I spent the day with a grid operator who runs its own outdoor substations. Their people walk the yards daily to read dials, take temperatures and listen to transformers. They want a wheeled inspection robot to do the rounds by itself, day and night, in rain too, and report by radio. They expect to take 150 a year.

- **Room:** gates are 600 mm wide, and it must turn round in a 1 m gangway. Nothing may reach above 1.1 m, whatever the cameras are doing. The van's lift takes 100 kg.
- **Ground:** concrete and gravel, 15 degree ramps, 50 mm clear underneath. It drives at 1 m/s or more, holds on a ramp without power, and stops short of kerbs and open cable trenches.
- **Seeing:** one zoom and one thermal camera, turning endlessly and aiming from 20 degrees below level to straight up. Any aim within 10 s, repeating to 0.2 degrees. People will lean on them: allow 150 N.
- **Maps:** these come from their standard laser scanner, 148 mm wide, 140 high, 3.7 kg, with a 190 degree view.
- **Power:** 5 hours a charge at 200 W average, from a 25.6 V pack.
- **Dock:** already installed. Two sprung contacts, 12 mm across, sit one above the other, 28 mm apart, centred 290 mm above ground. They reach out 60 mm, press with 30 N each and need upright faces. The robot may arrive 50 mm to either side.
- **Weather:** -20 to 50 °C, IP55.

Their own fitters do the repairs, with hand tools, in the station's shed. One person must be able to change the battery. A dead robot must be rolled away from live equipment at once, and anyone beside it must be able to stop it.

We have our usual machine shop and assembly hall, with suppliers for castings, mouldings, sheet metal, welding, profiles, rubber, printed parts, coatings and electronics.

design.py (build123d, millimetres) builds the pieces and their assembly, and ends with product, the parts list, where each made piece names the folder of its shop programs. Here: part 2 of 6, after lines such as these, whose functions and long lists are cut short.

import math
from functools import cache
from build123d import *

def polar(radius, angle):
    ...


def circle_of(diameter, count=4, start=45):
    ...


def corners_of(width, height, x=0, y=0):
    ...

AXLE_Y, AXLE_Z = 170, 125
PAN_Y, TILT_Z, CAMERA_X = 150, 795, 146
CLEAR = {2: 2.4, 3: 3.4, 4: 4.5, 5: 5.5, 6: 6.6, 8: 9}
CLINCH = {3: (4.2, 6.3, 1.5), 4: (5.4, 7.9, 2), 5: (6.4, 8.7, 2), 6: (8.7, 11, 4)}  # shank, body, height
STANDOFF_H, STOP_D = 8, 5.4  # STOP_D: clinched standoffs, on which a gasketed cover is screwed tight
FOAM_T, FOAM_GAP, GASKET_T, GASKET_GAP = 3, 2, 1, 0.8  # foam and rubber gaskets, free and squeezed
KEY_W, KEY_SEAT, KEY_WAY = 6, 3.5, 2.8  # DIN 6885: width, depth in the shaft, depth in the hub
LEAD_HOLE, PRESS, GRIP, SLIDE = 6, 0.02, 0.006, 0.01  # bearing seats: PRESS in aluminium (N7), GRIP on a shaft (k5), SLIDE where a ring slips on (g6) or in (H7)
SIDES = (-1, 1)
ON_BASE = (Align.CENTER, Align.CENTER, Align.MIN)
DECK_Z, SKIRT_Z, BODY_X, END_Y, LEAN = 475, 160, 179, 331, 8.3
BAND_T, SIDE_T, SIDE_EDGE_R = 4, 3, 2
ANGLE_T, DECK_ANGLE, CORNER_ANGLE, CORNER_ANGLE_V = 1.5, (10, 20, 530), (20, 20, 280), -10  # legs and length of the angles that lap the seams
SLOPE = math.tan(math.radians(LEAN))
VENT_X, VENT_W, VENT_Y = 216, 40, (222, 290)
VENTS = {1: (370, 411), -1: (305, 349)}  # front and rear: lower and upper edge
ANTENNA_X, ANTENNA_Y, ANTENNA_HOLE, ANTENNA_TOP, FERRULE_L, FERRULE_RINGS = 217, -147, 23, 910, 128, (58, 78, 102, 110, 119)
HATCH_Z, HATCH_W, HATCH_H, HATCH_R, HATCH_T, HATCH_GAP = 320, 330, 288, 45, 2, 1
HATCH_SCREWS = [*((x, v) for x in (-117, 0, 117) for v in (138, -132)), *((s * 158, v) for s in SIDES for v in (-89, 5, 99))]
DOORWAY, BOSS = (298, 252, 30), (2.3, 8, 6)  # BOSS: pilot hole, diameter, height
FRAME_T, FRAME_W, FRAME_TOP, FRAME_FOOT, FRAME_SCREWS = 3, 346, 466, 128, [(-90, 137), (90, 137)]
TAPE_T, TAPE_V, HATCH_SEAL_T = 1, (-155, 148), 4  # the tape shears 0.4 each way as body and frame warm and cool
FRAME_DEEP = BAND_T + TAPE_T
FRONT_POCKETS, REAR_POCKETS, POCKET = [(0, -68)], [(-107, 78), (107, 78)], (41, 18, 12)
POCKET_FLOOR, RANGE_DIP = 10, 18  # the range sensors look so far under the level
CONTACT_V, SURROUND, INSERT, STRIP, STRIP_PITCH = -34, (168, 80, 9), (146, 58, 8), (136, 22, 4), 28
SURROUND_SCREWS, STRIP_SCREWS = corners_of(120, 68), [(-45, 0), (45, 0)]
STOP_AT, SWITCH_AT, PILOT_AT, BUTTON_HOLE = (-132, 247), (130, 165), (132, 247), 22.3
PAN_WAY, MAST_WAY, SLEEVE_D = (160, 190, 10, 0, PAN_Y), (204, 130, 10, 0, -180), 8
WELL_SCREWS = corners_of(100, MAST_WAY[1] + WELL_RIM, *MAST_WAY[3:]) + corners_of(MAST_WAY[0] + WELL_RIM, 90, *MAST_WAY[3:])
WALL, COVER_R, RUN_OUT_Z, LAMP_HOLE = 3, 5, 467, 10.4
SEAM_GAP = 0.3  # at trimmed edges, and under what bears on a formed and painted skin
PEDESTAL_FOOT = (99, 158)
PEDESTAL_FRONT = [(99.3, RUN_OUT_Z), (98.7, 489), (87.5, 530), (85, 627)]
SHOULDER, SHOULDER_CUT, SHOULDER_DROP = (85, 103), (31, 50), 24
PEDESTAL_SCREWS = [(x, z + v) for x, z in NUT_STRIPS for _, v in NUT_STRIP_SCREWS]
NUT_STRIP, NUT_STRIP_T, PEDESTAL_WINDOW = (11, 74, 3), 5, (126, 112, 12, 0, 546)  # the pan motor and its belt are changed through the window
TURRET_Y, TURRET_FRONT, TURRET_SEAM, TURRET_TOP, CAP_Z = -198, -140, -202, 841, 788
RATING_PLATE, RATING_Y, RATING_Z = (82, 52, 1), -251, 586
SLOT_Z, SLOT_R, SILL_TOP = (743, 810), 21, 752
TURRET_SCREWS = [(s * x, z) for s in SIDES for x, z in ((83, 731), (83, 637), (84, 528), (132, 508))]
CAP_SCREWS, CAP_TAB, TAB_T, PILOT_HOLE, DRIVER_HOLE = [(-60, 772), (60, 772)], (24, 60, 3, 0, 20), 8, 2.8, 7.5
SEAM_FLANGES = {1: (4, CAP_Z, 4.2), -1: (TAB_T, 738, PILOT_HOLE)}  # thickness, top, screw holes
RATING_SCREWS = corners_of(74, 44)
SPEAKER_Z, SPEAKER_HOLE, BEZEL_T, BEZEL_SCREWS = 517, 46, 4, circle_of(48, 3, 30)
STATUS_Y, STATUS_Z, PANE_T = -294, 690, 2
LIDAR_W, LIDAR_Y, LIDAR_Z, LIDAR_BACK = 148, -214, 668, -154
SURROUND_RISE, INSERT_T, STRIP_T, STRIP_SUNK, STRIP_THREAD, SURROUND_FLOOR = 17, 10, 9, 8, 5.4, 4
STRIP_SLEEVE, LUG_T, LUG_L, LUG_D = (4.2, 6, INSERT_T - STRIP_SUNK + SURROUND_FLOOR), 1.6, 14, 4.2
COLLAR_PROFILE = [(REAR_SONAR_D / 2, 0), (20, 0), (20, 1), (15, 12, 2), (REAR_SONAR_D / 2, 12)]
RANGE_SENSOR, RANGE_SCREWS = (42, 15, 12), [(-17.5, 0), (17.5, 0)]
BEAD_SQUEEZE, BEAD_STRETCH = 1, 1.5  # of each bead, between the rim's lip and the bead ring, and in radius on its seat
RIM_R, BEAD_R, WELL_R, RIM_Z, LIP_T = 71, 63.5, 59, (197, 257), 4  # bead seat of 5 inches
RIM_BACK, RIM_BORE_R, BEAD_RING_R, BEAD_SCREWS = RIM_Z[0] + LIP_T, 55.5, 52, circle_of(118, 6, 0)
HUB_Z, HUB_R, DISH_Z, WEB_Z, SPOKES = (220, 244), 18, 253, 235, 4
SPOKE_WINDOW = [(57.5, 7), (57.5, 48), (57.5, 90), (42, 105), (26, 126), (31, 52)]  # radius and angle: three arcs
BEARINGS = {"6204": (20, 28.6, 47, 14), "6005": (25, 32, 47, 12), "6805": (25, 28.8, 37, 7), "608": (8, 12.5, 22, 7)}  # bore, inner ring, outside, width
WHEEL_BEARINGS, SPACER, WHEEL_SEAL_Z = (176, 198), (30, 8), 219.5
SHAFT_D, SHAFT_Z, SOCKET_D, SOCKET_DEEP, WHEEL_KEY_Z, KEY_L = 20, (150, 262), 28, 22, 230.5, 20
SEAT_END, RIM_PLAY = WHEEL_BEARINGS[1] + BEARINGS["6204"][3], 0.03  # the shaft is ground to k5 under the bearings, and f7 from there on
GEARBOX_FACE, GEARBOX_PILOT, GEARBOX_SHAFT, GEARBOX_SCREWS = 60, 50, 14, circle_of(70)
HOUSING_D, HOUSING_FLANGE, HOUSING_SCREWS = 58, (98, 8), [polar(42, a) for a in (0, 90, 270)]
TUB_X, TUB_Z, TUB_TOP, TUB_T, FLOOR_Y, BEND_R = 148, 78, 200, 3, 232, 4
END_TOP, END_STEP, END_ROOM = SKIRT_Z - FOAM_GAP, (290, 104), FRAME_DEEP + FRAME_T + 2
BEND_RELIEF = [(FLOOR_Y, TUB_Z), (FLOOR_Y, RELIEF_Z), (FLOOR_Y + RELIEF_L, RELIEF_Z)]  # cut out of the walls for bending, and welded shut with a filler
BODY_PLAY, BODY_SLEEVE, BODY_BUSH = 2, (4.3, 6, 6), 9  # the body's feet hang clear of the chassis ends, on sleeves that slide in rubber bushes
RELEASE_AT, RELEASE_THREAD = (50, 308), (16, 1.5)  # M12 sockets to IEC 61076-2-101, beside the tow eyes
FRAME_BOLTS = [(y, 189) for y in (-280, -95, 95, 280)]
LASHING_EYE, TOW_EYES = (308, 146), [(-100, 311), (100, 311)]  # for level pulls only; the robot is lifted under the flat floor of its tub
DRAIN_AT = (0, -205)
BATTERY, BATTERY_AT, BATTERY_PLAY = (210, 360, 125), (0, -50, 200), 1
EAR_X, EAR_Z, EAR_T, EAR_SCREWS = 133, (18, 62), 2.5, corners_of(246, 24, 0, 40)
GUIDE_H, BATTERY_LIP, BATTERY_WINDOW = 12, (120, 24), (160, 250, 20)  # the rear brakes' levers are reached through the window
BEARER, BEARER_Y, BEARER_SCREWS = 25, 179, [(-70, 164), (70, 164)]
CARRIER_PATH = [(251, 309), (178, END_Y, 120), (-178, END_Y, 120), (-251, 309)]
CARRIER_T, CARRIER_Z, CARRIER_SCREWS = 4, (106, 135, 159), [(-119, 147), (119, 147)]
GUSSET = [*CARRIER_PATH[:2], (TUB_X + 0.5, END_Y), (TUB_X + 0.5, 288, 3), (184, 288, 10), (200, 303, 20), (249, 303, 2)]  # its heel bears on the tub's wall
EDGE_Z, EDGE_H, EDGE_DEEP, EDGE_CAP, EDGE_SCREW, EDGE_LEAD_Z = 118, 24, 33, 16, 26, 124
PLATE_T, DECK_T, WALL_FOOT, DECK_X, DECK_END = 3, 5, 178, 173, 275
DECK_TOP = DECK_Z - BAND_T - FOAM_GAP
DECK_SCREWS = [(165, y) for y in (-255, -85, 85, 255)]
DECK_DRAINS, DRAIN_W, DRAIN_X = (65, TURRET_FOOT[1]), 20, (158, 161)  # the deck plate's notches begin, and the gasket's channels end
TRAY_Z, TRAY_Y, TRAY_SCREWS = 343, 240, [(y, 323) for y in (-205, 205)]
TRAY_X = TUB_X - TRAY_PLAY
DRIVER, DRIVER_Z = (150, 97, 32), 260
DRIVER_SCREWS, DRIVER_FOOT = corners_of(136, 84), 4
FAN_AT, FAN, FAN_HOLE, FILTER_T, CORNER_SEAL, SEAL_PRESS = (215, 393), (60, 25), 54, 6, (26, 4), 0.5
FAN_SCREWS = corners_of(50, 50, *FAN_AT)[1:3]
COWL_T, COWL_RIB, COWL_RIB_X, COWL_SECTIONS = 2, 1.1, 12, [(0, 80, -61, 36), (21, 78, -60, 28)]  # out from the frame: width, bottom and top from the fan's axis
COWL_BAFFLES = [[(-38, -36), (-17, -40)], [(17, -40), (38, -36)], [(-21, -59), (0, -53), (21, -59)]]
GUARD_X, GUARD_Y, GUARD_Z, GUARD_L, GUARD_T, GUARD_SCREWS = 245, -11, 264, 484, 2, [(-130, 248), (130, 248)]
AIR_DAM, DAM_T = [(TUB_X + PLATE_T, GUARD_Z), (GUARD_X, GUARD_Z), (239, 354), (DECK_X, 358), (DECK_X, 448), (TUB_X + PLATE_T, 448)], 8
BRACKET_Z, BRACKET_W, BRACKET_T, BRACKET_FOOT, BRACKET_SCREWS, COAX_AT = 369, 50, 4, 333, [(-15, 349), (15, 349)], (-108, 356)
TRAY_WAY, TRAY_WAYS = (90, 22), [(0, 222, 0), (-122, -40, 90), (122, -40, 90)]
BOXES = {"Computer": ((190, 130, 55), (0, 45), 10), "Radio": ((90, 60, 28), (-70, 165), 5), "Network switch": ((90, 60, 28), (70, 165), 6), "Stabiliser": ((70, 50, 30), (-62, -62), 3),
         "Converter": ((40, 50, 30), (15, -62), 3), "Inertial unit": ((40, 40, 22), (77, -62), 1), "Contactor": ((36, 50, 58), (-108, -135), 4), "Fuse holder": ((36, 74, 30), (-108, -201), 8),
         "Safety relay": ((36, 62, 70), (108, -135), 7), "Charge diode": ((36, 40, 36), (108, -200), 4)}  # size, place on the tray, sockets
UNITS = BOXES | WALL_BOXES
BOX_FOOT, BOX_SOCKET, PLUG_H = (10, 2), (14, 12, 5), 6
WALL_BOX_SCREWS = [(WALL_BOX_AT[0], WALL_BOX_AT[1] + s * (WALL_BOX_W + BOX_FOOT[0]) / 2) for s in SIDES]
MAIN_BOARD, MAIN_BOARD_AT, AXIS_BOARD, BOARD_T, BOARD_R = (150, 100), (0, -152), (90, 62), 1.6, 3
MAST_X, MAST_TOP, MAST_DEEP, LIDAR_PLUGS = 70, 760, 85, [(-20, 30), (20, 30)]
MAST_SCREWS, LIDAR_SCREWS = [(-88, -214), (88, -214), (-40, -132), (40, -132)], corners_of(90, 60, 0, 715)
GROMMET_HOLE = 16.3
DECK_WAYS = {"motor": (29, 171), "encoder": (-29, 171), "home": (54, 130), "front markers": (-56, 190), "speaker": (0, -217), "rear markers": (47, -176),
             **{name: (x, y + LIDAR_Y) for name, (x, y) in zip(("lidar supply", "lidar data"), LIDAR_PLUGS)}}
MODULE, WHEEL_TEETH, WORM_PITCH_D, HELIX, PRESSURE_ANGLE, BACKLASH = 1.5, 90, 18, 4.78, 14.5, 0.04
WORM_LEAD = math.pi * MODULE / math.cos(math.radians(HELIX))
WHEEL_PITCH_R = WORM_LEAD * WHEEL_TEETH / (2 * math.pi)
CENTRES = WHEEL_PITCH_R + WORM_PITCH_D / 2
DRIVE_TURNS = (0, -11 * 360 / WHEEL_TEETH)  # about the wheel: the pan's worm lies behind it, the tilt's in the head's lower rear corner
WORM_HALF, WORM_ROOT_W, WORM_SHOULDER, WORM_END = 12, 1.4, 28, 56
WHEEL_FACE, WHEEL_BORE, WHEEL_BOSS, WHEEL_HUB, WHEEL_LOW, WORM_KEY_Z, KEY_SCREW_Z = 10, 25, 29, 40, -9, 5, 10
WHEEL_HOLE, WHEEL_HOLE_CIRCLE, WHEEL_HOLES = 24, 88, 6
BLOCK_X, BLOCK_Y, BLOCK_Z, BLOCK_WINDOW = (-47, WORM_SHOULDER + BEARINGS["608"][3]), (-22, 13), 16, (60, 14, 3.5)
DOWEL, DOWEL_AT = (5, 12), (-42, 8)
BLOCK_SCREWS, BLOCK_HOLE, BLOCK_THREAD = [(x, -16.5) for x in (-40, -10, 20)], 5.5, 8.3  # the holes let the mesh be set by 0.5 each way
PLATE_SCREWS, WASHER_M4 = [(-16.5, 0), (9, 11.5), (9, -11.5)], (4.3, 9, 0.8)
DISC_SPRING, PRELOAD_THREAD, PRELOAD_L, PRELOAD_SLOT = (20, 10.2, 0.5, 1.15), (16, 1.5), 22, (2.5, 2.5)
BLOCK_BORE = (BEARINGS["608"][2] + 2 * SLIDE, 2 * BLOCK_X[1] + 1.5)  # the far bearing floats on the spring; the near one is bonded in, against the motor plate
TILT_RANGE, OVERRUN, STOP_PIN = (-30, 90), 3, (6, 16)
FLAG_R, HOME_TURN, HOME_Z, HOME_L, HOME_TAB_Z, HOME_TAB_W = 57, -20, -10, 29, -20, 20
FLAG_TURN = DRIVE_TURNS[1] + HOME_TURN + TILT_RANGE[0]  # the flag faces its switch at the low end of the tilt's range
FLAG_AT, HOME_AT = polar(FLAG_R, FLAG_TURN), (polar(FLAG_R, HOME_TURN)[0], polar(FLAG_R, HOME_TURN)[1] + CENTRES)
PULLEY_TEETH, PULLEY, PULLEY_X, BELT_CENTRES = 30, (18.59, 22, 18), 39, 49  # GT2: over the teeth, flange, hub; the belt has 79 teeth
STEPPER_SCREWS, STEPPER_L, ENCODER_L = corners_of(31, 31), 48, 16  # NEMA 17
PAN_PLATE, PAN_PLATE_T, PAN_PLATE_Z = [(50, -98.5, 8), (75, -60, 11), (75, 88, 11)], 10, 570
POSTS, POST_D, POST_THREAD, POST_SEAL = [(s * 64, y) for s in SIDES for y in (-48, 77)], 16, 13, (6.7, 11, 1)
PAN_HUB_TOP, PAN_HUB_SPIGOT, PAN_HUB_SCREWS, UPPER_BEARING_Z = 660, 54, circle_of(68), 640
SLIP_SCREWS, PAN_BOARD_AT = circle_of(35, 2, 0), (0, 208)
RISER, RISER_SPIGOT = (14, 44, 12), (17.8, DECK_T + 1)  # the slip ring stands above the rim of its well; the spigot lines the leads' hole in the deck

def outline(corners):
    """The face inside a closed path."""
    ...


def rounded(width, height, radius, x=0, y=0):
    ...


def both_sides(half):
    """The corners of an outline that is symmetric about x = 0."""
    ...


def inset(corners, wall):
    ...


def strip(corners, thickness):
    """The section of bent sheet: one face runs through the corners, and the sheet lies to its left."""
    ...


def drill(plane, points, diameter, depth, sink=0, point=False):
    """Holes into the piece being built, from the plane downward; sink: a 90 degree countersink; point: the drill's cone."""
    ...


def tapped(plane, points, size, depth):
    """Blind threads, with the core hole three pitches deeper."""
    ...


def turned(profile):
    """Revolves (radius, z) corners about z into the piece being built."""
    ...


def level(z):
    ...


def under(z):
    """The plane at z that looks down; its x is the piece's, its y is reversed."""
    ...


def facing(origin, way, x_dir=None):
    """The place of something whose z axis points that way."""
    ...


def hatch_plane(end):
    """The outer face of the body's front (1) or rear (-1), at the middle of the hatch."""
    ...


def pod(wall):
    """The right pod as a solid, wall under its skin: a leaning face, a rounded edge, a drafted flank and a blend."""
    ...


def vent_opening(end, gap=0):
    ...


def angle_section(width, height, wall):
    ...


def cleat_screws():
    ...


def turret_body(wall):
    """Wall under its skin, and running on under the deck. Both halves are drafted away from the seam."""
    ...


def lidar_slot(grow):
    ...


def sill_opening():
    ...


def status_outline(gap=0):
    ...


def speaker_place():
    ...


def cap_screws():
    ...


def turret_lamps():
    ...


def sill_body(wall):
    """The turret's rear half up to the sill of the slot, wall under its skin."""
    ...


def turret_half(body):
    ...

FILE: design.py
def make_turret_front():
    with BuildPart() as part:
        add(turret_half(turret_body))
        split(bisect_by=level(CAP_Z - SEAM_GAP), keep=Keep.BOTTOM)
        split(bisect_by=forward(TURRET_SEAM + SEAM_GAP))
        drill(forward(0), TURRET_SCREWS, DRIVER_HOLE, -TURRET_SEAM)
        for place in cap_screws():
            drill(Plane(place), [(0, 0)], 4.2, WALL)
    return part.part


def make_turret_rear():
    with BuildPart() as part:
        add(turret_half(sill_body))
        extrude(sill_opening(), -20, mode=Mode.SUBTRACT)
        drill(Plane(speaker_place()), [(0, 0)], SPEAKER_HOLE + 0.5, WALL)
        for place in turret_lamps():
            drill(Plane(place), [(0, 0)], LAMP_HOLE, WALL + 1)
        drill(Plane.XZ.offset(-RATING_Y), [(x, z + RATING_Z) for x, z in RATING_SCREWS], 2.3, WALL)
        extrude(Plane.XZ.offset(280) * status_outline(), 30, mode=Mode.SUBTRACT)
    return part.part


def make_turret_cap():
    with BuildPart() as part:
        add(turret_body(0))
        add([turret_body(WALL), lidar_slot(0)], mode=Mode.SUBTRACT)
        split(bisect_by=level(CAP_Z))
    return part.part


def behind_end(z, depth):
    """The y that lies so deep behind the body's leaning front."""
    return END_Y - (z - SKIRT_Z) * SLOPE - depth * math.hypot(1, SLOPE)


def make_hatch_frame():
    """Bonded behind the front or rear opening; its foot is screwed to the chassis"""
    inner = lambda z: behind_end(z, FRAME_DEEP)
    knee = SKIRT_Z - (END_Y - TUB_T - BODY_PLAY - inner(SKIRT_Z)) / SLOPE
    face = hatch_plane(1).offset(-FRAME_DEEP)
    with BuildPart() as part:
        extrude(Plane.YZ * strip([(inner(knee), FRAME_FOOT), (inner(knee), knee, 2 * FRAME_T + 1), (inner(FRAME_TOP), FRAME_TOP)], FRAME_T), FRAME_W / 2, both=True)
        with BuildSketch(face.offset(10)):
            with Locations((0, 3)):
                RectangleRounded(*DOORWAY)
            with Locations(*[(s * 160, TAPE_V[0] - 35) for s in SIDES]):
                RectangleRounded(110, 70, 4)
        extrude(amount=-25, mode=Mode.SUBTRACT)
        drill(face, HATCH_SCREWS, STOP_D, FRAME_T)
        drill(Plane.XZ.offset(TUB_T + BODY_PLAY + FRAME_T - END_Y), FRAME_SCREWS, CLINCH[4][0], FRAME_T)
    return part.part


def make_frame_tape():
    """Double-sided acrylic foam tape between the hatch frame and the body"""
    with BuildPart() as part:
        with BuildSketch():
            add(rounded(FRAME_W, TAPE_V[1] - TAPE_V[0], 2, 0, sum(TAPE_V) / 2))
            RectangleRounded(HATCH_W + 2 * HATCH_GAP, HATCH_H + 2 * HATCH_GAP, HATCH_R + HATCH_GAP, mode=Mode.SUBTRACT)
        extrude(amount=TAPE_T)
    return part.part


def make_hatch_gasket():
    with BuildPart() as part:
        with BuildSketch(level(-FRAME_DEEP)):
            RectangleRounded(HATCH_W, HATCH_H, HATCH_R)
            with Locations((0, 3)):
                RectangleRounded(*DOORWAY, mode=Mode.SUBTRACT)
            with Locations(*HATCH_SCREWS):
                Circle(STOP_D / 2, mode=Mode.SUBTRACT)
        extrude(amount=HATCH_SEAL_T)
    return part.part


def sensor_seat():
    """The back of a pocket; z points into the robot, against the sensor's view."""
    return Rot(LEAN + RANGE_DIP + 180, 0, 0) * Pos(0, 0, POCKET[2] + POCKET_FLOOR)


def make_sensor_pocket():
    """It slopes down to its mouth, so the sensor sees the ground and rain runs out."""
    (width, height, deep), seat = POCKET, Plane(sensor_seat())
    across, reach = height * math.cos(math.radians(LEAN + RANGE_DIP)), POCKET_FLOOR + 2 * deep
    with BuildPart() as part:
        extrude(rounded(width + 16, height + 16, 5), -2)
        extrude(seat * rounded(width + 5, across + 5, 4), -reach)
        split(bisect_by=Plane.XY, keep=Keep.BOTTOM)
        extrude(seat.offset(-POCKET_FLOOR) * rounded(width, across, 2), -reach, mode=Mode.SUBTRACT)
        extrude(seat * rounded(24, 11, 5.5), -POCKET_FLOOR, mode=Mode.SUBTRACT)
        drill(seat, RANGE_SCREWS, 2.3, 8.5)
    return part.part


def contact_face():
    """The upright face of the charging contacts, over the leaning hatch."""
    return Plane(Pos(0, 0, SURROUND_RISE) * Rot(LEAN, 0, 0))


def strip_screws():
    return [(x, s * STRIP_PITCH / 2) for s in SIDES for x, _ in STRIP_SCREWS]


def make_contact_surround():
    width, height, radius = SURROUND
    seat = contact_face().offset(-INSERT_T - SURROUND_FLOOR)
    with BuildPart() as part:
        with BuildSketch():
            RectangleRounded(width + 6, height + 6, radius + 3)
        with BuildSketch(contact_face()):
            RectangleRounded(*SURROUND)
        loft(ruled=True)
        with BuildSketch(contact_face()):
            RectangleRounded(INSERT[0] + 0.8, INSERT[1] + 0.8, INSERT[2] + 0.4)
        extrude(amount=-INSERT_T, mode=Mode.SUBTRACT)
        drill(contact_face(), strip_screws(), STRIP_SLEEVE[1] + 0.4, 30)
        for s in SIDES:
            extrude(seat * rounded(2 * STRIP_SCREWS[1][0] + 12, 12, 6, 0, s * STRIP_PITCH / 2), -20, mode=Mode.SUBTRACT)
        drill(under(0), SURROUND_SCREWS, 2.3, 9)
    return part.part


def strip_seat(side):
    return rounded(STRIP[0] + 0.6, STRIP[1] + 0.4, STRIP[2], 0, side * STRIP_PITCH / 2)


def make_contact_insert():
    with BuildPart() as part:
        with BuildSketch():
            RectangleRounded(*INSERT)
        extrude(amount=-INSERT_T)
        for s in SIDES:
            extrude(strip_seat(s), -STRIP_SUNK, mode=Mode.SUBTRACT)
        drill(Plane.XY, strip_screws(), STRIP_SLEEVE[1] + 0.5, INSERT_T)
    return part.part


def make_charging_strip():
    with BuildPart() as part:
        with BuildSketch():
            RectangleRounded(*STRIP)
        extrude(amount=STRIP_T)
        tapped(under(0), STRIP_SCREWS, 4, STRIP_THREAD)
    return part.part


def make_sonar_collar():
    with BuildPart() as part:
        turned(COLLAR_PROFILE)
    return part.part


@cache
def vent_grille(end):
    """A slotted plug that follows the pod's flank."""
    low, high = VENTS[end]
    with BuildPart() as part:
        add(vent_opening(end, 0.1))
        add(pod(0), mode=Mode.INTERSECT)
        add(pod(SIDE_T), mode=Mode.SUBTRACT)
        with BuildSketch(Plane.XZ.offset(-end * 255)):
            with Locations((VENT_X, (low + high) / 2)), GridLocations(7, 0, 5, 1):
                Rectangle(4.5, high - low - 8)
        extrude(amount=50, both=True, mode=Mode.SUBTRACT)
    return part.part


def make_front_right_grille():
    return vent_grille(1)


def make_rear_right_grille():
    return vent_grille(-1)


def make_front_left_grille():
    return mirror(vent_grille(1), Plane.YZ)


def make_rear_left_grille():
    return mirror(vent_grille(-1), Plane.YZ)


def pedestal_panel(margin):
    half = [(PEDESTAL_FOOT[0], DECK_Z - 2), *PEDESTAL_FRONT[1:3], (SHOULDER[0], 601, 8), (SHOULDER[0] - SHOULDER_CUT[0], PEDESTAL_FRONT[-1][1], 8)]
    return outline(inset(both_sides(half), margin))


def make_pedestal_cover():
    with BuildPart() as part:
        extrude(pedestal_panel(3), HATCH_T)
        drill(level(HATCH_T), PEDESTAL_SCREWS, 5, HATCH_T)
    return part.part


def make_pedestal_gasket():
    with BuildPart() as part:
        extrude(pedestal_panel(COVER_R), GASKET_T)
        extrude(rounded(*PEDESTAL_WINDOW), GASKET_T, mode=Mode.SUBTRACT)
        drill(level(GASKET_T), PEDESTAL_SCREWS, 5, GASKET_T)
    return part.part


def inner_plate(plane, within, thickness):
    """A flat piece that is bonded into the turret: what lies inside both the turret's skin and an outline on the plane."""
    with BuildPart() as part:
        extrude((plane * outline(within) & turret_body(WALL)).faces()[0], thickness, dir=-plane.z_dir)
    return part.part


def seam_flange(side):
    """The front (1) or rear (-1) flange of the turret's right seam"""
    (thickness, top, hole), plane = SEAM_FLANGES[side], Plane.XZ.offset(-TURRET_SEAM - side * SEAM_FLANGES[side][0])
    with BuildPart() as part:
        add(inner_plate(plane, [(76, top, 2), (76, 515, 8), (120, 499, 8), (150, 499), (150, top)], -side * thickness))
        drill(Plane.XZ.offset(10 - TURRET_SEAM), TURRET_SCREWS, hole, 20)
    return part.part


def make_front_seam_flange():
    return seam_flange(1)


def make_rear_seam_flange():
    return seam_flange(-1)


def make_cap_tab():
    with BuildPart() as part:
        extrude(rounded(*CAP_TAB), TAB_T)
        drill(level(TAB_T), [(0, 0)], PILOT_HOLE, TAB_T)
    return part.part


def make_glare_shield():
    """The black ceiling of the lidar's slot."""
    return inner_plate(level(SLOT_Z[1] + PANE_T), both_sides([(110, -310), (110, TURRET_SEAM + 12)]), PANE_T)


def make_slot_baffle():
    """Closes the cap beside the lidar."""
    inner, top = LIDAR_W / 2 + 1, SLOT_Z[1]
    return inner_plate(Plane.XZ.offset(-TURRET_SEAM - SEAM_FLANGES[1][0]), [(inner, top), (inner, CAP_Z + SEAM_GAP), (110, CAP_Z + SEAM_GAP), (110, top)], -SEAM_FLANGES[1][0])


def make_status_window():
    with BuildPart() as part:
        extrude(Plane.XZ.offset(-STATUS_Y) * status_outline(0.05), PANE_T)
    return part.part


def make_rating_plate():
    with BuildPart() as part:
        with BuildSketch():
            RectangleRounded(*RATING_PLATE[:2], 3)
        extrude(amount=RATING_PLATE[2])
        drill(level(RATING_PLATE[2]), RATING_SCREWS, 3.5, RATING_PLATE[2])
    return part.part


def spoke_window():
    points = [polar(r, a) for r, a in SPOKE_WINDOW]
    with BuildSketch() as window:
        with BuildLine():
            for k in (0, 2, 4):
                ThreePointArc(points[k], points[k + 1], points[(k + 2) % 6])
        make_face()
        fillet(window.vertices().sort_by_distance((0, 0, 0))[0], 6)
        fillet(window.vertices().sort_by_distance((0, 0, 0))[-2:], 2.7)
    return window.sketch


def rim_profile():
    outer, bore = RIM_Z[1], SHAFT_D / 2
    return [(bore, RIM_BACK), (BEAD_R - BEAD_STRETCH, RIM_BACK), (BEAD_R, RIM_BACK + 2 * BEAD_STRETCH), (BEAD_R, outer - LIP_T), (RIM_R, outer - LIP_T), (RIM_R, outer, 1.5),
            (WELL_R, outer), (WELL_R, DISH_Z), (HUB_R, HUB_Z[1]), (bore, HUB_Z[1])]


def keyway(bore, z0, z1):
    with Locations((0, 0, z0)):
        Box(bore / 2 + KEY_WAY, KEY_W, z1 - z0, align=(Align.MIN, Align.CENTER, Align.MIN), mode=Mode.SUBTRACT)


def key_face(diameter, z, length=KEY_L):
    return Plane.YZ.offset(diameter / 2) * rounded(KEY_W, length, KEY_W / 2, 0, z)


def key_seat(diameter, z, length=KEY_L):
    extrude(key_face(diameter, z, length), -KEY_SEAT, mode=Mode.SUBTRACT)


def make_rim():
    window = spoke_window()
    with BuildPart() as part:
        turned(rim_profile())
        turned_away = [(0, RIM_BACK), (RIM_BORE_R, RIM_BACK), (RIM_BORE_R, WEB_Z), (HUB_R, WEB_Z), (HUB_R, HUB_Z[0]), (SHAFT_D / 2 + 0.5, HUB_Z[0]), (0, HUB_Z[0] + SHAFT_D / 2 + 0.5)]
        revolve(Plane.XZ * outline(turned_away), Axis.Z, mode=Mode.SUBTRACT)
        with BuildSketch(level(WEB_Z - 0.5)):
            with PolarLocations(0, SPOKES):
                add(window)
        extrude(amount=RIM_Z[1] - WEB_Z, mode=Mode.SUBTRACT)
        keyway(SHAFT_D, *HUB_Z)
        tapped(under(RIM_BACK), BEAD_SCREWS, 4, 10)
    return part.part


def make_bead_ring():
    """The rim's inner lip: it is screwed on behind the tyre, and clamps both beads"""
    with BuildPart() as part:
        add(ring(2 * BEAD_RING_R, 2 * RIM_R, LIP_T))
        drill(level(LIP_T), BEAD_SCREWS, CLEAR[4], LIP_T)
    return part.part


def wheel_shaft_profile():
    """From the nut's end: M12 thread, relief, sliding seat of the rim, tight seat of the bearings, socket."""
    (inner, outer), easy, tight, shoulder = SHAFT_Z, (SHAFT_D - RIM_PLAY) / 2, (SHAFT_D + GRIP) / 2, HUB_Z[1] - 2
    return [(4.7, outer), (6, outer - 1.3), (6, shoulder + 3), (4.8, shoulder + 3), (4.8, shoulder), (easy - 0.5, shoulder), (easy, shoulder - 0.5), (easy, SEAT_END + 1), (tight, SEAT_END),
            (tight, WHEEL_BEARINGS[0]), (SOCKET_D / 2, WHEEL_BEARINGS[0]), (SOCKET_D / 2, inner + 0.5), (SOCKET_D / 2 - 0.5, inner)]


def wheel_shaft_bore():
    r, inner = GEARBOX_SHAFT / 2 + 0.02, SHAFT_Z[0]
    return [(r + 0.5, inner), (r, inner + 0.5), (r, inner + SOCKET_DEEP)]


def socket_slot():
    return Plane.YZ.offset(SOCKET_D / 2) * rounded(5, SOCKET_DEEP + 2, 2.5, 0, SHAFT_Z[0] + SOCKET_DEEP / 2 - 2)


def make_wheel_shaft():
    with BuildPart() as part:
        turned([(0, SHAFT_Z[1]), *wheel_shaft_profile(), *wheel_shaft_bore(), (0, SHAFT_Z[0] + SOCKET_DEEP)])
        key_seat(SHAFT_D, WHEEL_KEY_Z)
        extrude(socket_slot(), 5 - SOCKET_D / 2, mode=Mode.SUBTRACT)
    return part.part


def spacer_profile():
    r, (d, length) = SHAFT_D / 2 + 0.03, SPACER
    return [(d / 2 - 0.8, length), (d / 2, length - 0.8), (d / 2, 0.8), (d / 2 - 0.8, 0), (r + 0.5, 0), (r, 0.5), (r, length - 0.5), (r + 0.5, length)]


def make_wheel_spacer():
    with BuildPart() as part:
        turned(spacer_profile())
    return part.part


def housing_profile():
    r, seat, pilot, start, (flange, thick) = HOUSING_D / 2, (BEARINGS["6204"][2] - PRESS) / 2, GEARBOX_PILOT / 2 + 0.02, TUB_X - TUB_T + 0.4, HOUSING_FLANGE
    web = (WHEEL_BEARINGS[0] + BEARINGS["6204"][3], WHEEL_BEARINGS[1] - 0.1)
    return [(r - 1, WHEEL_SEAL_Z), (r, WHEEL_SEAL_Z - 1), (r, TUB_X + thick, 1), (flange / 2, TUB_X + thick), (flange / 2, TUB_X), (r, TUB_X), (r, start + 0.5), (r - 0.5, start),
            (pilot + 0.5, start), (pilot, start + 0.5), (pilot, WHEEL_BEARINGS[0] - 3), (seat, WHEEL_BEARINGS[0] - 1), (seat, web[0]), (seat - 3, web[0]), (seat - 3, web[1]), (seat, web[1]),
            (seat, WHEEL_SEAL_Z - 0.7), (seat + 0.4, WHEEL_SEAL_Z)]


def make_bearing_housing():
    with BuildPart() as part:
        turned(housing_profile())
        drill(level(TUB_X + HOUSING_FLANGE[1]), GEARBOX_SCREWS, CLEAR[5], HOUSING_FLANGE[1])
        drill(level(TUB_X + HOUSING_FLANGE[1]), HOUSING_SCREWS, CLEAR[6], HOUSING_FLANGE[1])
    return part.part


def wheel_places():
    """Front left, rear left, front right, rear right."""
    return [facing((0, end * AXLE_Y, AXLE_Z), (side, 0, 0), (0, 0, 1)) for side in SIDES for end in (1, -1)]


def make_chassis_tub():
    bend = BEND_R + TUB_T
    with BuildPart() as part:
        extrude(Plane.XZ * strip([(-TUB_X, TUB_TOP), (-TUB_X, TUB_Z, bend), (TUB_X, TUB_Z, bend), (TUB_X, TUB_TOP)], TUB_T), END_Y, both=True)
        side = [(FLOOR_Y, TUB_Z - 1), *BEND_RELIEF[1:], END_STEP, (END_Y, END_STEP[1], bend), (END_Y, END_TOP), *((behind_end(z, END_ROOM), z) for z in (END_TOP, TUB_TOP))]
        extrude(Plane.YZ * outline(both_sides(side)), TUB_X + 1, both=True, mode=Mode.INTERSECT)
        for place in wheel_places():
            wall = Plane(place).offset(TUB_X)
            drill(wall, [(0, 0)], HOUSING_D + 0.3, TUB_T)
            drill(wall, GEARBOX_SCREWS, 5.8, TUB_T)
            drill(wall, HOUSING_SCREWS, CLINCH[6][0], TUB_T)
        drill(Plane.YZ.offset(TUB_X), FRAME_BOLTS, CLINCH[5][0], 2 * TUB_X)
        drill(Plane.YZ.offset(TUB_X), [(s * LASHING_EYE[0], LASHING_EYE[1]) for s in SIDES], 8.4, 2 * TUB_X)
        drill(level(TUB_Z + TUB_T), [DRAIN_AT], 12.3, TUB_T)
    return part.part


def make_chassis_end():
    bend, face = BEND_R + TUB_T, Plane.ZX.offset(END_Y)
    with BuildPart() as part:
        extrude(Plane.YZ * strip([(FLOOR_Y + 1.3, TUB_Z), (*END_STEP, BEND_R), (END_Y, END_STEP[1], bend), (END_Y, END_TOP)], TUB_T), TUB_X - TUB_T, both=True)
        drill(face, [p[::-1] for p in CARRIER_SCREWS], CLINCH[6][0], TUB_T)
        drill(face, [p[::-1] for p in FRAME_SCREWS], BODY_BUSH, TUB_T)
        drill(face, [(EDGE_LEAD_Z, 0)], LEAD_HOLE, TUB_T)
        drill(level(END_STEP[1] + TUB_T), TOW_EYES, 8.4, TUB_T)
        drill(level(END_STEP[1] + TUB_T), [RELEASE_AT], RELEASE_THREAD[0] + 0.2, TUB_T)
    return part.part


def make_corner_filler():
    """Welded all round into a bend relief, to the tub and to its end"""
    with BuildPart() as part:
        extrude(Plane.YZ * outline(BEND_RELIEF), TUB_T / 2, both=True)
    return part.part


def make_cross_member():
    """An angle welded between the tub's walls, under each end of the battery"""
    with BuildPart() as part:
        extrude(Plane((0, BEARER_Y, -PLATE_T), (0, -1, 0), (1, 0, 0)) * angle_section(BEARER, BEARER, TUB_T), TUB_X - TUB_T, both=True)
        drill(level(-PLATE_T), BEARER_SCREWS, CLINCH[4][0], TUB_T)
    return part.part


def wing_planes():
    """The back of the bumper carrier at the two outer screws of the safety edge; z points into the robot."""
    (x0, y0), (x1, y1, _) = CARRIER_PATH[:2]
    way = Vector(x1 - x0, y1 - y0).normalized()
    return [Plane((s * (x0 + way.X * EDGE_SCREW), y0 + way.Y * EDGE_SCREW, EDGE_Z), (s * way.X, way.Y, 0), (-s * way.Y, way.X, 0)) for s in SIDES]


def edge_screws():
    return [plane.location * Pos(x, 0) for plane in wing_planes() for x in (0, 24)]


def make_bumper_carrier():
    low, wing, top = CARRIER_Z
    face = Plane.XZ.offset(-END_Y)
    with BuildPart() as part:
        extrude(level(low) * strip(CARRIER_PATH[::-1], CARRIER_T), top - low)
        extrude(Plane.XZ * outline(both_sides([(270, low), (270, wing), (146, wing, 12), (126, top, 10)])), -400, mode=Mode.INTERSECT)
        drill(face, CARRIER_SCREWS, 7, CARRIER_T)
        drill(face, FRAME_SCREWS, 10, CARRIER_T)
        drill(face, [(0, EDGE_LEAD_Z)], LEAD_HOLE, CARRIER_T)
        with BuildSketch(face):
            with Locations((0, 145)), GridLocations(20, 0, 8, 1):
                SlotOverall(18, 4, rotation=90)
        extrude(amount=-CARRIER_T, mode=Mode.SUBTRACT)
        for place in edge_screws():
            drill(Plane(place), [(0, 0)], 5, CARRIER_T)
    return part.part


def make_bumper_gusset():
    with BuildPart() as part:
        extrude(outline(GUSSET), CARRIER_T / 2, both=True)
    return part.part


@cache
def make_right_frame():
    top, wall = DECK_TOP - DECK_T, Plane.YZ.offset(TUB_X + PLATE_T)
    with BuildPart() as part:
        extrude(Plane.XZ * strip([(DECK_X, top), (TUB_X, top, BEND_R + PLATE_T), (TUB_X, WALL_FOOT)], PLATE_T), END_Y, both=True)
        end = [(behind_end(WALL_FOOT, END_ROOM), WALL_FOOT, 4), (behind_end(top - 25, END_ROOM), top - 25), (DECK_END, top - 12), (DECK_END, top + 1)]
        extrude(Plane.YZ * outline(both_sides(end)), 2 * TUB_X, mode=Mode.INTERSECT)
        drill(wall, FRAME_BOLTS, 6, PLATE_T)
        drill(wall, TRAY_SCREWS, CLINCH[5][0], PLATE_T)
        drill(wall, [(y, z + DRIVER_Z) for y, z in DRIVER_SCREWS], CLINCH[4][0], PLATE_T)
        drill(level(top), DECK_SCREWS, CLINCH[5][0], PLATE_T)
        drill(wall, FAN_SCREWS + WALL_BOX_SCREWS, CLINCH[4][0], PLATE_T)
        drill(wall, [(y + GUARD_Y, z) for y, z in GUARD_SCREWS], CLINCH[4][0], PLATE_T)
        drill(wall, [(y + ANTENNA_Y, z) for y, z in BRACKET_SCREWS], CLINCH[4][0], PLATE_T)
        drill(wall, [COAX_AT], 10, PLATE_T)
        drill(wall, [(s * FAN_AT[0], FAN_AT[1]) for s in SIDES], FAN_HOLE, PLATE_T)
    return part.part

def make_left_frame():
    return mirror(make_right_frame(), Plane.YZ)


def board_holes(size, x=0, y=0):
    corners = corners_of(size[0] - 9, size[1] - 9, x, y)
    return corners + [(x, v) for _, v in corners[:2] if size == MAIN_BOARD]


def box_sockets(name):
    """On top of an electric unit, row by row from its rear."""
    (width, length, _), _, count = UNITS[name]
    across = width // 18
    return [(18 * (k % across - (across - 1) / 2), 9 - length / 2 + 14 * (k // across)) for k in range(count)]


def box_screws():
    return [(x + s * (size[0] + BOX_FOOT[0]) / 2, y) for size, (x, y), _ in BOXES.values() for s in SIDES]


def tray_ways():
    return [Pos(x, y, TRAY_Z) * Rot(0, 0, turn) for x, y, turn in TRAY_WAYS]


def make_electronics_tray():
    bend, low = BEND_R + PLATE_T, TRAY_Z - 30
    with BuildPart() as part:
        extrude(Plane.XZ * strip([(TRAY_X, low), (TRAY_X, TRAY_Z, bend), (-TRAY_X, TRAY_Z, bend), (-TRAY_X, low)], PLATE_T), TRAY_Y, both=True)
        drill(Plane.YZ.offset(TUB_X), TRAY_SCREWS, 6, 2 * TUB_X)
        drill(level(TRAY_Z), box_screws(), CLINCH[4][0], PLATE_T)
        drill(level(TRAY_Z), board_holes(MAIN_BOARD, *MAIN_BOARD_AT), 3, PLATE_T)
        for place in tray_ways():
            extrude(place * rounded(*TRAY_WAY, TRAY_WAY[1] / 2), -PLATE_T, mode=Mode.SUBTRACT)
    return part.part


def make_deck_plate():
    top = level(DECK_TOP)
    with BuildPart() as part:
        with BuildSketch(top):
            RectangleRounded(2 * DECK_X, 2 * DECK_END, 8)
            add(rounded(36, 36, 8, *STOP_AT), mode=Mode.SUBTRACT)
            add([rounded(2 * (DECK_X - DRAIN_X[0]), DRAIN_W, 2, s * DECK_X, y) for s in SIDES for y in DECK_DRAINS], mode=Mode.SUBTRACT)
            with Locations(SWITCH_AT, PILOT_AT):
                Circle(18, mode=Mode.SUBTRACT)
        extrude(amount=-DECK_T)
        drill(top, [(s * x, y) for s in SIDES for x, y in DECK_SCREWS], 6, DECK_T, sink=11.2)
        drill(top, cleat_screws() + WELL_SCREWS, 4, DECK_T)
        drill(top, MAST_SCREWS, 5, DECK_T)
        drill(top, [(x, y + PAN_Y) for x, y in POSTS], CLEAR[6], DECK_T)
        drill(top, [(0, PAN_Y)], RISER_SPIGOT[0] + 0.2, DECK_T)
        drill(top, DECK_WAYS.values(), GROMMET_HOLE, DECK_T)
        drill(top, [(x, y + PAN_Y) for x, y in SLIP_SCREWS] + board_holes(AXIS_BOARD, *PAN_BOARD_AT), 3, DECK_T)
    return part.part


def make_deck_gasket():
    """What rain gets into turret and pedestal runs off both edges of the deck plate, outside the frames."""
    with BuildPart() as part:
        with BuildSketch():
            RectangleRounded(2 * (BODY_X - SIDE_T - DECK_ANGLE[0] - 1), 2 * DECK_END, 8)
            add([rounded(*PAN_WAY), rounded(*MAST_WAY), *(rounded(2 * DRAIN_X[1], DRAIN_W, 0, 0, y) for y in DECK_DRAINS)], mode=Mode.SUBTRACT)
            add([rounded(308, 130, 10, 0, -30), *(rounded(54, 155, 10, s * 127, 187.5) for s in SIDES)], mode=Mode.SUBTRACT)
        extrude(amount=FOAM_T)
        drill(level(FOAM_T), cleat_screws() + WELL_SCREWS, SLEEVE_D, FOAM_T)
    return part.part


def battery_back(depth=0):
    """The battery's rear face, or a plane so far ahead of it."""
    return Plane.XZ.offset(BATTERY[1] / 2 - depth)


def make_battery_tray():
    """Two guides, a lip over the battery's far end, and two tabs for its ears."""
    x, y, top = BATTERY[0] / 2 + BATTERY_PLAY, BATTERY[1] / 2, BATTERY[2] + BATTERY_PLAY + PLATE_T
    bend, wall, end, (low, high) = BEND_R + PLATE_T, x + PLATE_T, y + BATTERY_PLAY + PLATE_T, EAR_Z
    with BuildPart() as part:
        extrude(Plane.XZ * strip([(-wall, high), (-wall, -PLATE_T, bend), (wall, -PLATE_T, bend), (wall, high)], PLATE_T), y - 10, both=True)
        extrude(Plane.YZ * outline([(50 - y, high), (90 - y, GUIDE_H), (y, GUIDE_H), (y, high)]), wall, both=True, mode=Mode.SUBTRACT)
        tab = Solid.extrude(level(low) * strip([(x, 10 - y), (x, EAR_T - y, bend), (EAR_X, EAR_T - y)], PLATE_T), (0, 0, high - low))
        add([tab, tab.mirror(Plane.YZ)])
        extrude(rounded(2 * x - 30, 2 * y - 8, 3), -PLATE_T)
        extrude(Plane.YZ * strip([(y - 10, -PLATE_T), (end, -PLATE_T, bend), (end, top, bend), (end - BATTERY_LIP[1], top)], PLATE_T), BATTERY_LIP[0] / 2, both=True)
        extrude(rounded(*BATTERY_WINDOW), -PLATE_T, mode=Mode.SUBTRACT)
        drill(Plane.XY, [(u, s * v) for s in SIDES for u, v in BEARER_SCREWS], 5, PLATE_T, sink=9.2)
        drill(battery_back(EAR_T), EAR_SCREWS, CLINCH[5][0], PLATE_T)
    return part.part


def make_mudguard():
    """Roofs the wheels of one side, and backs the pod against a knock"""
    x = TUB_X + PLATE_T
    with BuildPart() as part:
        extrude(Plane.XZ * strip([(GUARD_X, GUARD_Z), (x, GUARD_Z, 2 * GUARD_T), (x, GUARD_Z - 26)], GUARD_T), GUARD_L / 2, both=True)
        drill(Plane.YZ.offset(x + GUARD_T), GUARD_SCREWS, 5, GUARD_T)
    return part.part


def make_air_dam():
    """Parts the pod over the mudguard: air comes in by the front grille, and leaves by the rear one"""
    with BuildPart() as part:
        extrude(Plane.XZ * outline(AIR_DAM), DAM_T / 2, both=True)
    return part.part


def cowl_body(wall):
    """The cowl's outside, or with a wall its room, which is open below."""
    sections = [level(max(z - wall, 0)) * rounded(width - 2 * wall, top - bottom, 0, 0, (top + bottom) / 2 - wall) for z, width, bottom, top in COWL_SECTIONS]
    return Solid.make_loft([section.outer_wire() for section in sections], ruled=True)


def make_vent_cowl():
    """Open below, behind staggered baffles that drain downward. Two ribs hold the filter pad, which is plucked out through the frame's hole"""
    ribs = [outline([*baffle, *((x, y + COWL_RIB) for x, y in baffle[::-1])]) for baffle in COWL_BAFFLES] + [rounded(COWL_RIB, FAN[0] + 10, 0, s * COWL_RIB_X, 4) for s in SIDES]
    with BuildPart() as part:
        add(cowl_body(0))
        add(cowl_body(COWL_T), mode=Mode.SUBTRACT)
        extrude(ribs, COWL_SECTIONS[-1][0] - COWL_T / 2, taper=-0.6)
        add(cowl_body(0), mode=Mode.INTERSECT)
        drill(level(FILTER_T), [(0, 0)], FAN[0], FILTER_T)
    return part.part


def make_air_filter():
    with BuildPart() as part:
        Cylinder(FAN[0] / 2, FILTER_T, align=ON_BASE)
    return part.part


def make_corner_seal():
    """Closes the gap between a side frame's end and the hatch frame, on which it presses."""
    low, high, top = SKIRT_Z + 2, DECK_TOP - DECK_T - BEND_R - PLATE_T, DECK_TOP
    with BuildPart() as part:
        edge = [(behind_end(z, FRAME_DEEP + FRAME_T - SEAL_PRESS), z) for z in (low, top)]
        corners = [*edge, (DECK_END, top), (DECK_END, high), (edge[1][0] - CORNER_SEAL[0], high), (edge[0][0] - CORNER_SEAL[0], low)]
        extrude(Plane.YZ * outline(corners), CORNER_SEAL[1] / 2, both=True)
    return part.part


def make_corner_plug():
    """Bonded into the band's bend, it comes down on a corner seal's top"""
    top, step = DECK_Z - BAND_T, DECK_TOP - SEAL_PRESS
    at = lambda z, depth, radius=0: (behind_end(z, depth), z, radius)
    with BuildPart() as part:
        corners = [(DECK_END, top), (DECK_END, step), *(at(z, FRAME_DEEP + FRAME_T) for z in (step, FRAME_TOP - SEAL_PRESS)), at(FRAME_TOP - SEAL_PRESS, BAND_T), at(top, BAND_T, BAND_T)]
        extrude(Plane.YZ * outline(corners), CORNER_SEAL[1], both=True)
    return part.part


def make_tub_seal():
    """Under a side frame's end, it closes the notch that the tub's wall leaves for the body"""
    frame, band, low = FRAME_DEEP + FRAME_T - SEAL_PRESS, BAND_T - SEAL_PRESS, END_TOP - 1
    sill = hatch_plane(1).from_local_coords((0, TAPE_V[0], -BAND_T)).Z
    with BuildPart() as part:
        edge = [(behind_end(z, depth), z) for z, depth in ((SKIRT_Z + SEAL_PRESS, 1), (SKIRT_Z + SEAL_PRESS, band), (sill, band), (sill, frame), (WALL_FOOT, frame))]
        back = edge[-1][0] - CORNER_SEAL[0]
        extrude(Plane.YZ * outline([(edge[0][0], low), *edge, (back, WALL_FOOT), (back, low)]), PLATE_T / 2, both=True)
    return part.part


def make_antenna_bracket():
    x = TUB_X + PLATE_T
    with BuildPart() as part:
        extrude(Plane.XZ * strip([(ANTENNA_X + 15, BRACKET_Z), (x, BRACKET_Z, BEND_R + BRACKET_T), (x, BRACKET_FOOT)], BRACKET_T), BRACKET_W / 2, both=True)
        drill(level(BRACKET_Z), [(ANTENNA_X, 0)], 16.2, BRACKET_T)  # N-type bulkhead
        drill(Plane.YZ.offset(x + BRACKET_T), BRACKET_SCREWS, CLEAR[4], BRACKET_T)
    return part.part


def make_lidar_mast():
    bend, front, knee = BEND_R + PLATE_T, LIDAR_BACK + PLATE_T, DECK_TOP + 16
    with BuildPart() as part:
        extrude(level(knee) * strip([(MAST_X, front - MAST_DEEP), (MAST_X, front, bend), (-MAST_X, front, bend), (-MAST_X, front - MAST_DEEP)], PLATE_T), LIDAR_Z - 4 - knee)
        extrude(Plane.YZ * outline([(front - MAST_DEEP, knee + 10), (front - 30, LIDAR_Z), (front - MAST_DEEP, LIDAR_Z)]), MAST_X, both=True, mode=Mode.SUBTRACT)
        extrude(Plane.YZ * strip([(LIDAR_BACK, MAST_TOP), (LIDAR_BACK, DECK_TOP, bend), (LIDAR_BACK + 31, DECK_TOP)], PLATE_T), MAST_X - 14, both=True)
        foot = Solid.extrude(Plane.XZ.offset(MAST_DEEP - front) * strip([(MAST_X - PLATE_T, knee), (MAST_X - PLATE_T, DECK_TOP, bend), (MAST_X + 27, DECK_TOP)], PLATE_T), (0, 40, 0))
        add([foot, foot.mirror(Plane.YZ)])
        drill(level(DECK_TOP + PLATE_T), MAST_SCREWS, 6.5, PLATE_T)
        drill(Plane.XZ.offset(-LIDAR_BACK), LIDAR_SCREWS, 7.5, PLATE_T)
        extrude(Plane.XZ.offset(-LIDAR_BACK) * rounded(60, 110, 20, 0, 570), -PLATE_T, mode=Mode.SUBTRACT)
    return part.part


def board(size):
    with BuildPart() as part:
        extrude(rounded(*size, BOARD_R), BOARD_T)
        drill(level(BOARD_T), board_holes(size), 3.2, BOARD_T)
    return part.part


def make_main_board():
    return board(MAIN_BOARD)


def make_axis_board():
    return board(AXIS_BOARD)


def worm_profile():
    tip, start = WORM_PITCH_D / 2 + MODULE, 0.5 - BLOCK_X[1]
    journal = (BEARINGS["608"][0] + GRIP) / 2
    half = [(journal, WORM_SHOULDER), (6, WORM_SHOULDER), (6, WORM_HALF), (7, WORM_HALF), (tip, WORM_HALF - 2)]
    return [(3.5, WORM_END), (journal, WORM_END - 0.5), *half, *((r, -z) for r, z in half[::-1]), (journal, start + 0.5), (3.5, start)]


def make_worm():
    """One right-handed start; at z = 0 a crest looks along +x."""
    root, out = WORM_PITCH_D / 2 - 1.25 * MODULE, WORM_PITCH_D / 2 + MODULE + 0.3
    wide = WORM_ROOT_W / 2 + (out - root) * math.tan(math.radians(PRESSURE_ANGLE))
    gap = Plane.XZ * outline([(root, -WORM_ROOT_W / 2), (out, -wide), (out, wide), (root, WORM_ROOT_W / 2)])
    turn = Solid.sweep(gap, Wire([Edge.make_helix(WORM_LEAD, WORM_LEAD, root)]), is_frenet=True)
    with BuildPart() as part:
        profile = worm_profile()
        turned([(0, WORM_END), *profile, (0, profile[-1][1])])
        for k in range(-4, 3):
            add(turn.moved(Pos(0, 0, (k + 0.5) * WORM_LEAD)), mode=Mode.SUBTRACT)
        with Locations((-4.5, 0, PULLEY_X + 3.5)):  # flat for the pulley's screw, away from the wheel
            Box(2, 8, 6, mode=Mode.SUBTRACT)
    return part.part


def worm_wheel_profile():
    r, tip, half = WHEEL_BORE / 2 + 0.01, WHEEL_PITCH_R + MODULE, WHEEL_FACE / 2
    return [(WHEEL_BOSS / 2, BLOCK_Z), (WHEEL_BOSS / 2, BLOCK_Z - 1), (WHEEL_HUB / 2, BLOCK_Z - 1), (WHEEL_HUB / 2, half), (tip, half), (tip, -half), (WHEEL_HUB / 2, -half),
            (WHEEL_HUB / 2, WHEEL_LOW + 0.5), (WHEEL_HUB / 2 - 0.5, WHEEL_LOW), (r + 0.5, WHEEL_LOW), (r, WHEEL_LOW + 0.5), (r, BLOCK_Z - 0.4), (r + 0.4, BLOCK_Z)]


def involute_wheel():
    pressure = math.atan(math.tan(math.radians(PRESSURE_ANGLE)) / math.cos(math.radians(HELIX)))
    base, root, tip = WHEEL_PITCH_R * math.cos(pressure), WHEEL_PITCH_R - 1.25 * MODULE, WHEEL_PITCH_R + MODULE
    involute = lambda a: math.tan(a) - a
    half = lambda r: math.degrees((WORM_LEAD / 2 - BACKLASH) / (2 * WHEEL_PITCH_R) + involute(pressure) - involute(math.acos(base / r)))
    edges, step = [], 360 / WHEEL_TEETH
    for k in range(WHEEL_TEETH):
        up, down = ([polar(r, k * step + s * half(r)) for r in (root, WHEEL_PITCH_R, tip)] for s in SIDES)
        edges += [Edge.make_three_point_arc(*up), Edge.make_line(up[2], down[2]), Edge.make_three_point_arc(*down[::-1]), Edge.make_line(down[0], polar(root, (k + 1) * step - half(root)))]
    return Wire(edges)


def about_wheel(k, points):
    """Points of the pan's (0) or the tilt's (1) worm block, from the middle of its wheel."""
    return [tuple(Vector(x, y - CENTRES).rotate(Axis.Z, DRIVE_TURNS[k]))[:2] for x, y in points]


def stop_pins():
    """The pin in the tilt's worm wheel, across from the flag, and the two in the cheek that it meets just past the ends of the range."""
    (low, high), reach = TILT_RANGE, OVERRUN + 2 * math.degrees(math.asin(STOP_PIN[0] / 2 / FLAG_R))
    return [polar(FLAG_R, FLAG_TURN + 180 - angle) for angle in (0, low - reach, high + reach)]


def wheel_holes():
    return circle_of(WHEEL_HOLE_CIRCLE, WHEEL_HOLES, FLAG_TURN + 180 / WHEEL_HOLES)


def make_worm_wheel():
    twist = math.degrees(WHEEL_FACE / 2 * math.tan(math.radians(HELIX)) / WHEEL_PITCH_R)
    with BuildPart() as part:
        add(Solid.make_loft([Pos(0, 0, s * WHEEL_FACE / 2) * Rot(0, 0, s * twist) * involute_wheel() for s in SIDES], ruled=True))
        Cylinder(WHEEL_HUB / 2 + 1, WHEEL_FACE, mode=Mode.SUBTRACT)
        turned([(min(r, WHEEL_HUB / 2 + 2), z) for r, z in worm_wheel_profile()])
        keyway(WHEEL_BORE, WHEEL_LOW, BLOCK_Z)
        drill(Plane.YZ.offset(WHEEL_HUB / 2), [(0, KEY_SCREW_Z)], 4, 6)
        drill(level(WHEEL_FACE / 2), [FLAG_AT], 4, WHEEL_FACE)
        drill(level(WHEEL_FACE / 2), wheel_holes(), WHEEL_HOLE, WHEEL_FACE)
        drill(level(WHEEL_FACE / 2), stop_pins()[:1], STOP_PIN[0], WHEEL_FACE)
    return part.part


def make_worm_block():
    end = Plane.YZ.offset(BLOCK_X[1])
    with BuildPart() as part:
        with Locations((BLOCK_X[0], BLOCK_Y[0], 0)):
            Box(BLOCK_X[1] - BLOCK_X[0], BLOCK_Y[1] - BLOCK_Y[0], 2 * BLOCK_Z, align=(Align.MIN, Align.MIN, Align.CENTER))
        drill(end, [(0, 0)], *BLOCK_BORE, sink=23)
        drill(end, [(0, 0)], PRELOAD_THREAD[0], BLOCK_X[1] - BLOCK_X[0])
        extrude(Plane.XZ.offset(-BLOCK_Y[1]) * rounded(*BLOCK_WINDOW), 8, mode=Mode.SUBTRACT)
        tapped(end, PLATE_SCREWS, 4, 8)
        drill(level(BLOCK_Z), [DOWEL_AT], DOWEL[0] + 2 * SLIDE, DOWEL[1] / 2 + 1, point=True)
        drill(level(BLOCK_Z), BLOCK_SCREWS, BLOCK_HOLE, 2 * BLOCK_Z)
    return part.part


def preload_profile():
    """From the pilot that centres the disc spring; z = 0 is the face that bears on it."""
    r, pilot, high = PRELOAD_THREAD[0] / 2, DISC_SPRING[1] / 2 - 0.1, DISC_SPRING[2]
    return [(pilot, high), (pilot, 0), (r - 1, 0), (r, -1), (r, -PRELOAD_L)]


def make_preload_screw():
    width, deep = PRELOAD_SLOT
    with BuildPart() as part:
        turned([(0, DISC_SPRING[2]), *preload_profile(), (0, -PRELOAD_L)])
        with Locations((0, 0, -PRELOAD_L)):
            Box(PRELOAD_THREAD[0] + 2, width, deep, align=ON_BASE, mode=Mode.SUBTRACT)
    return part.part


def make_motor_plate():
    """An arm reaches under the wheel, and its bent tab holds the home switch."""
    low, side, (out, across), top = -BELT_CENTRES - 23, -BLOCK_Y[0], HOME_AT, BLOCK_Z - 0.2
    near, far, arm, out = across - HOME_TAB_W / 2, across + HOME_TAB_W / 2, HOME_TAB_Z - 11, out - BLOCK_X[1]
    with BuildPart() as part:
        with BuildSketch():
            add(outline([(-side, top, 3), (-side, low, 3), (side, low, 3), (side, arm - 28, 3), (far, arm - 10, 3), (far, arm), (side + 14, arm, 3), (14.5, -9, 3), (14.5, top, 2)]))
            add([rounded(3.4, 5.4, 1.7, x, y - BELT_CENTRES) for x, y in STEPPER_SCREWS], mode=Mode.SUBTRACT)  # the slots tighten the belt
            add(rounded(22.6, 24.6, 11.3, 0, -BELT_CENTRES), mode=Mode.SUBTRACT)
            Circle(8.5, mode=Mode.SUBTRACT)
        extrude(amount=PLATE_T)
        extrude(Plane.YZ.offset(near) * strip([(arm, 0), (HOME_TAB_Z, 0, BEND_R + PLATE_T), (HOME_TAB_Z, out + 9)], PLATE_T), HOME_TAB_W)
        drill(level(PLATE_T), PLATE_SCREWS, CLEAR[4], PLATE_T)
        drill(forward(HOME_TAB_Z), [(-across, out)], 8, PLATE_T)
    return part.part


def riser_profile():
    (_, outside, height), (spigot, deep) = RISER, RISER_SPIGOT
    return [(spigot / 2 - 0.5, -deep), (spigot / 2, 0.5 - deep), (spigot / 2, 0), (outside / 2, 0), (outside / 2, height)]


def make_slip_ring_riser():
    with BuildPart() as part:
        turned([(RISER[0] / 2, -RISER_SPIGOT[1]), *riser_profile(), (RISER[0] / 2, RISER[2])])
        drill(level(RISER[2]), SLIP_SCREWS, CLEAR[3], RISER[2])
    return part.part


def make_pan_post():
    length = PAN_PLATE_Z - DECK_TOP
    with BuildPart() as part:
        Cylinder(POST_D / 2, length, align=ON_BASE)
        chamfer(part.edges().filter_by(GeomType.CIRCLE), 0.5)
        tapped(level(length), [(0, 0)], 6, POST_THREAD)
        tapped(under(0), [(0, 0)], 6, POST_THREAD)
    return part.part


def make_pan_plate():
    top = level(PAN_PLATE_T)
    with BuildPart() as part:
        extrude(outline(both_sides(PAN_PLATE)), PAN_PLATE_T)
        drill(top, [(0, 0)], PAN_HUB_SPIGOT, PAN_PLATE_T)
        drill(top, POSTS, CLEAR[6], PAN_PLATE_T)
        drill(top, PAN_HUB_SCREWS, 5, PAN_PLATE_T)
        drill(top, about_wheel(0, BLOCK_SCREWS), 4, PAN_PLATE_T)
        drill(top, about_wheel(0, [DOWEL_AT]), DOWEL[0], PAN_PLATE_T)
    return part.part
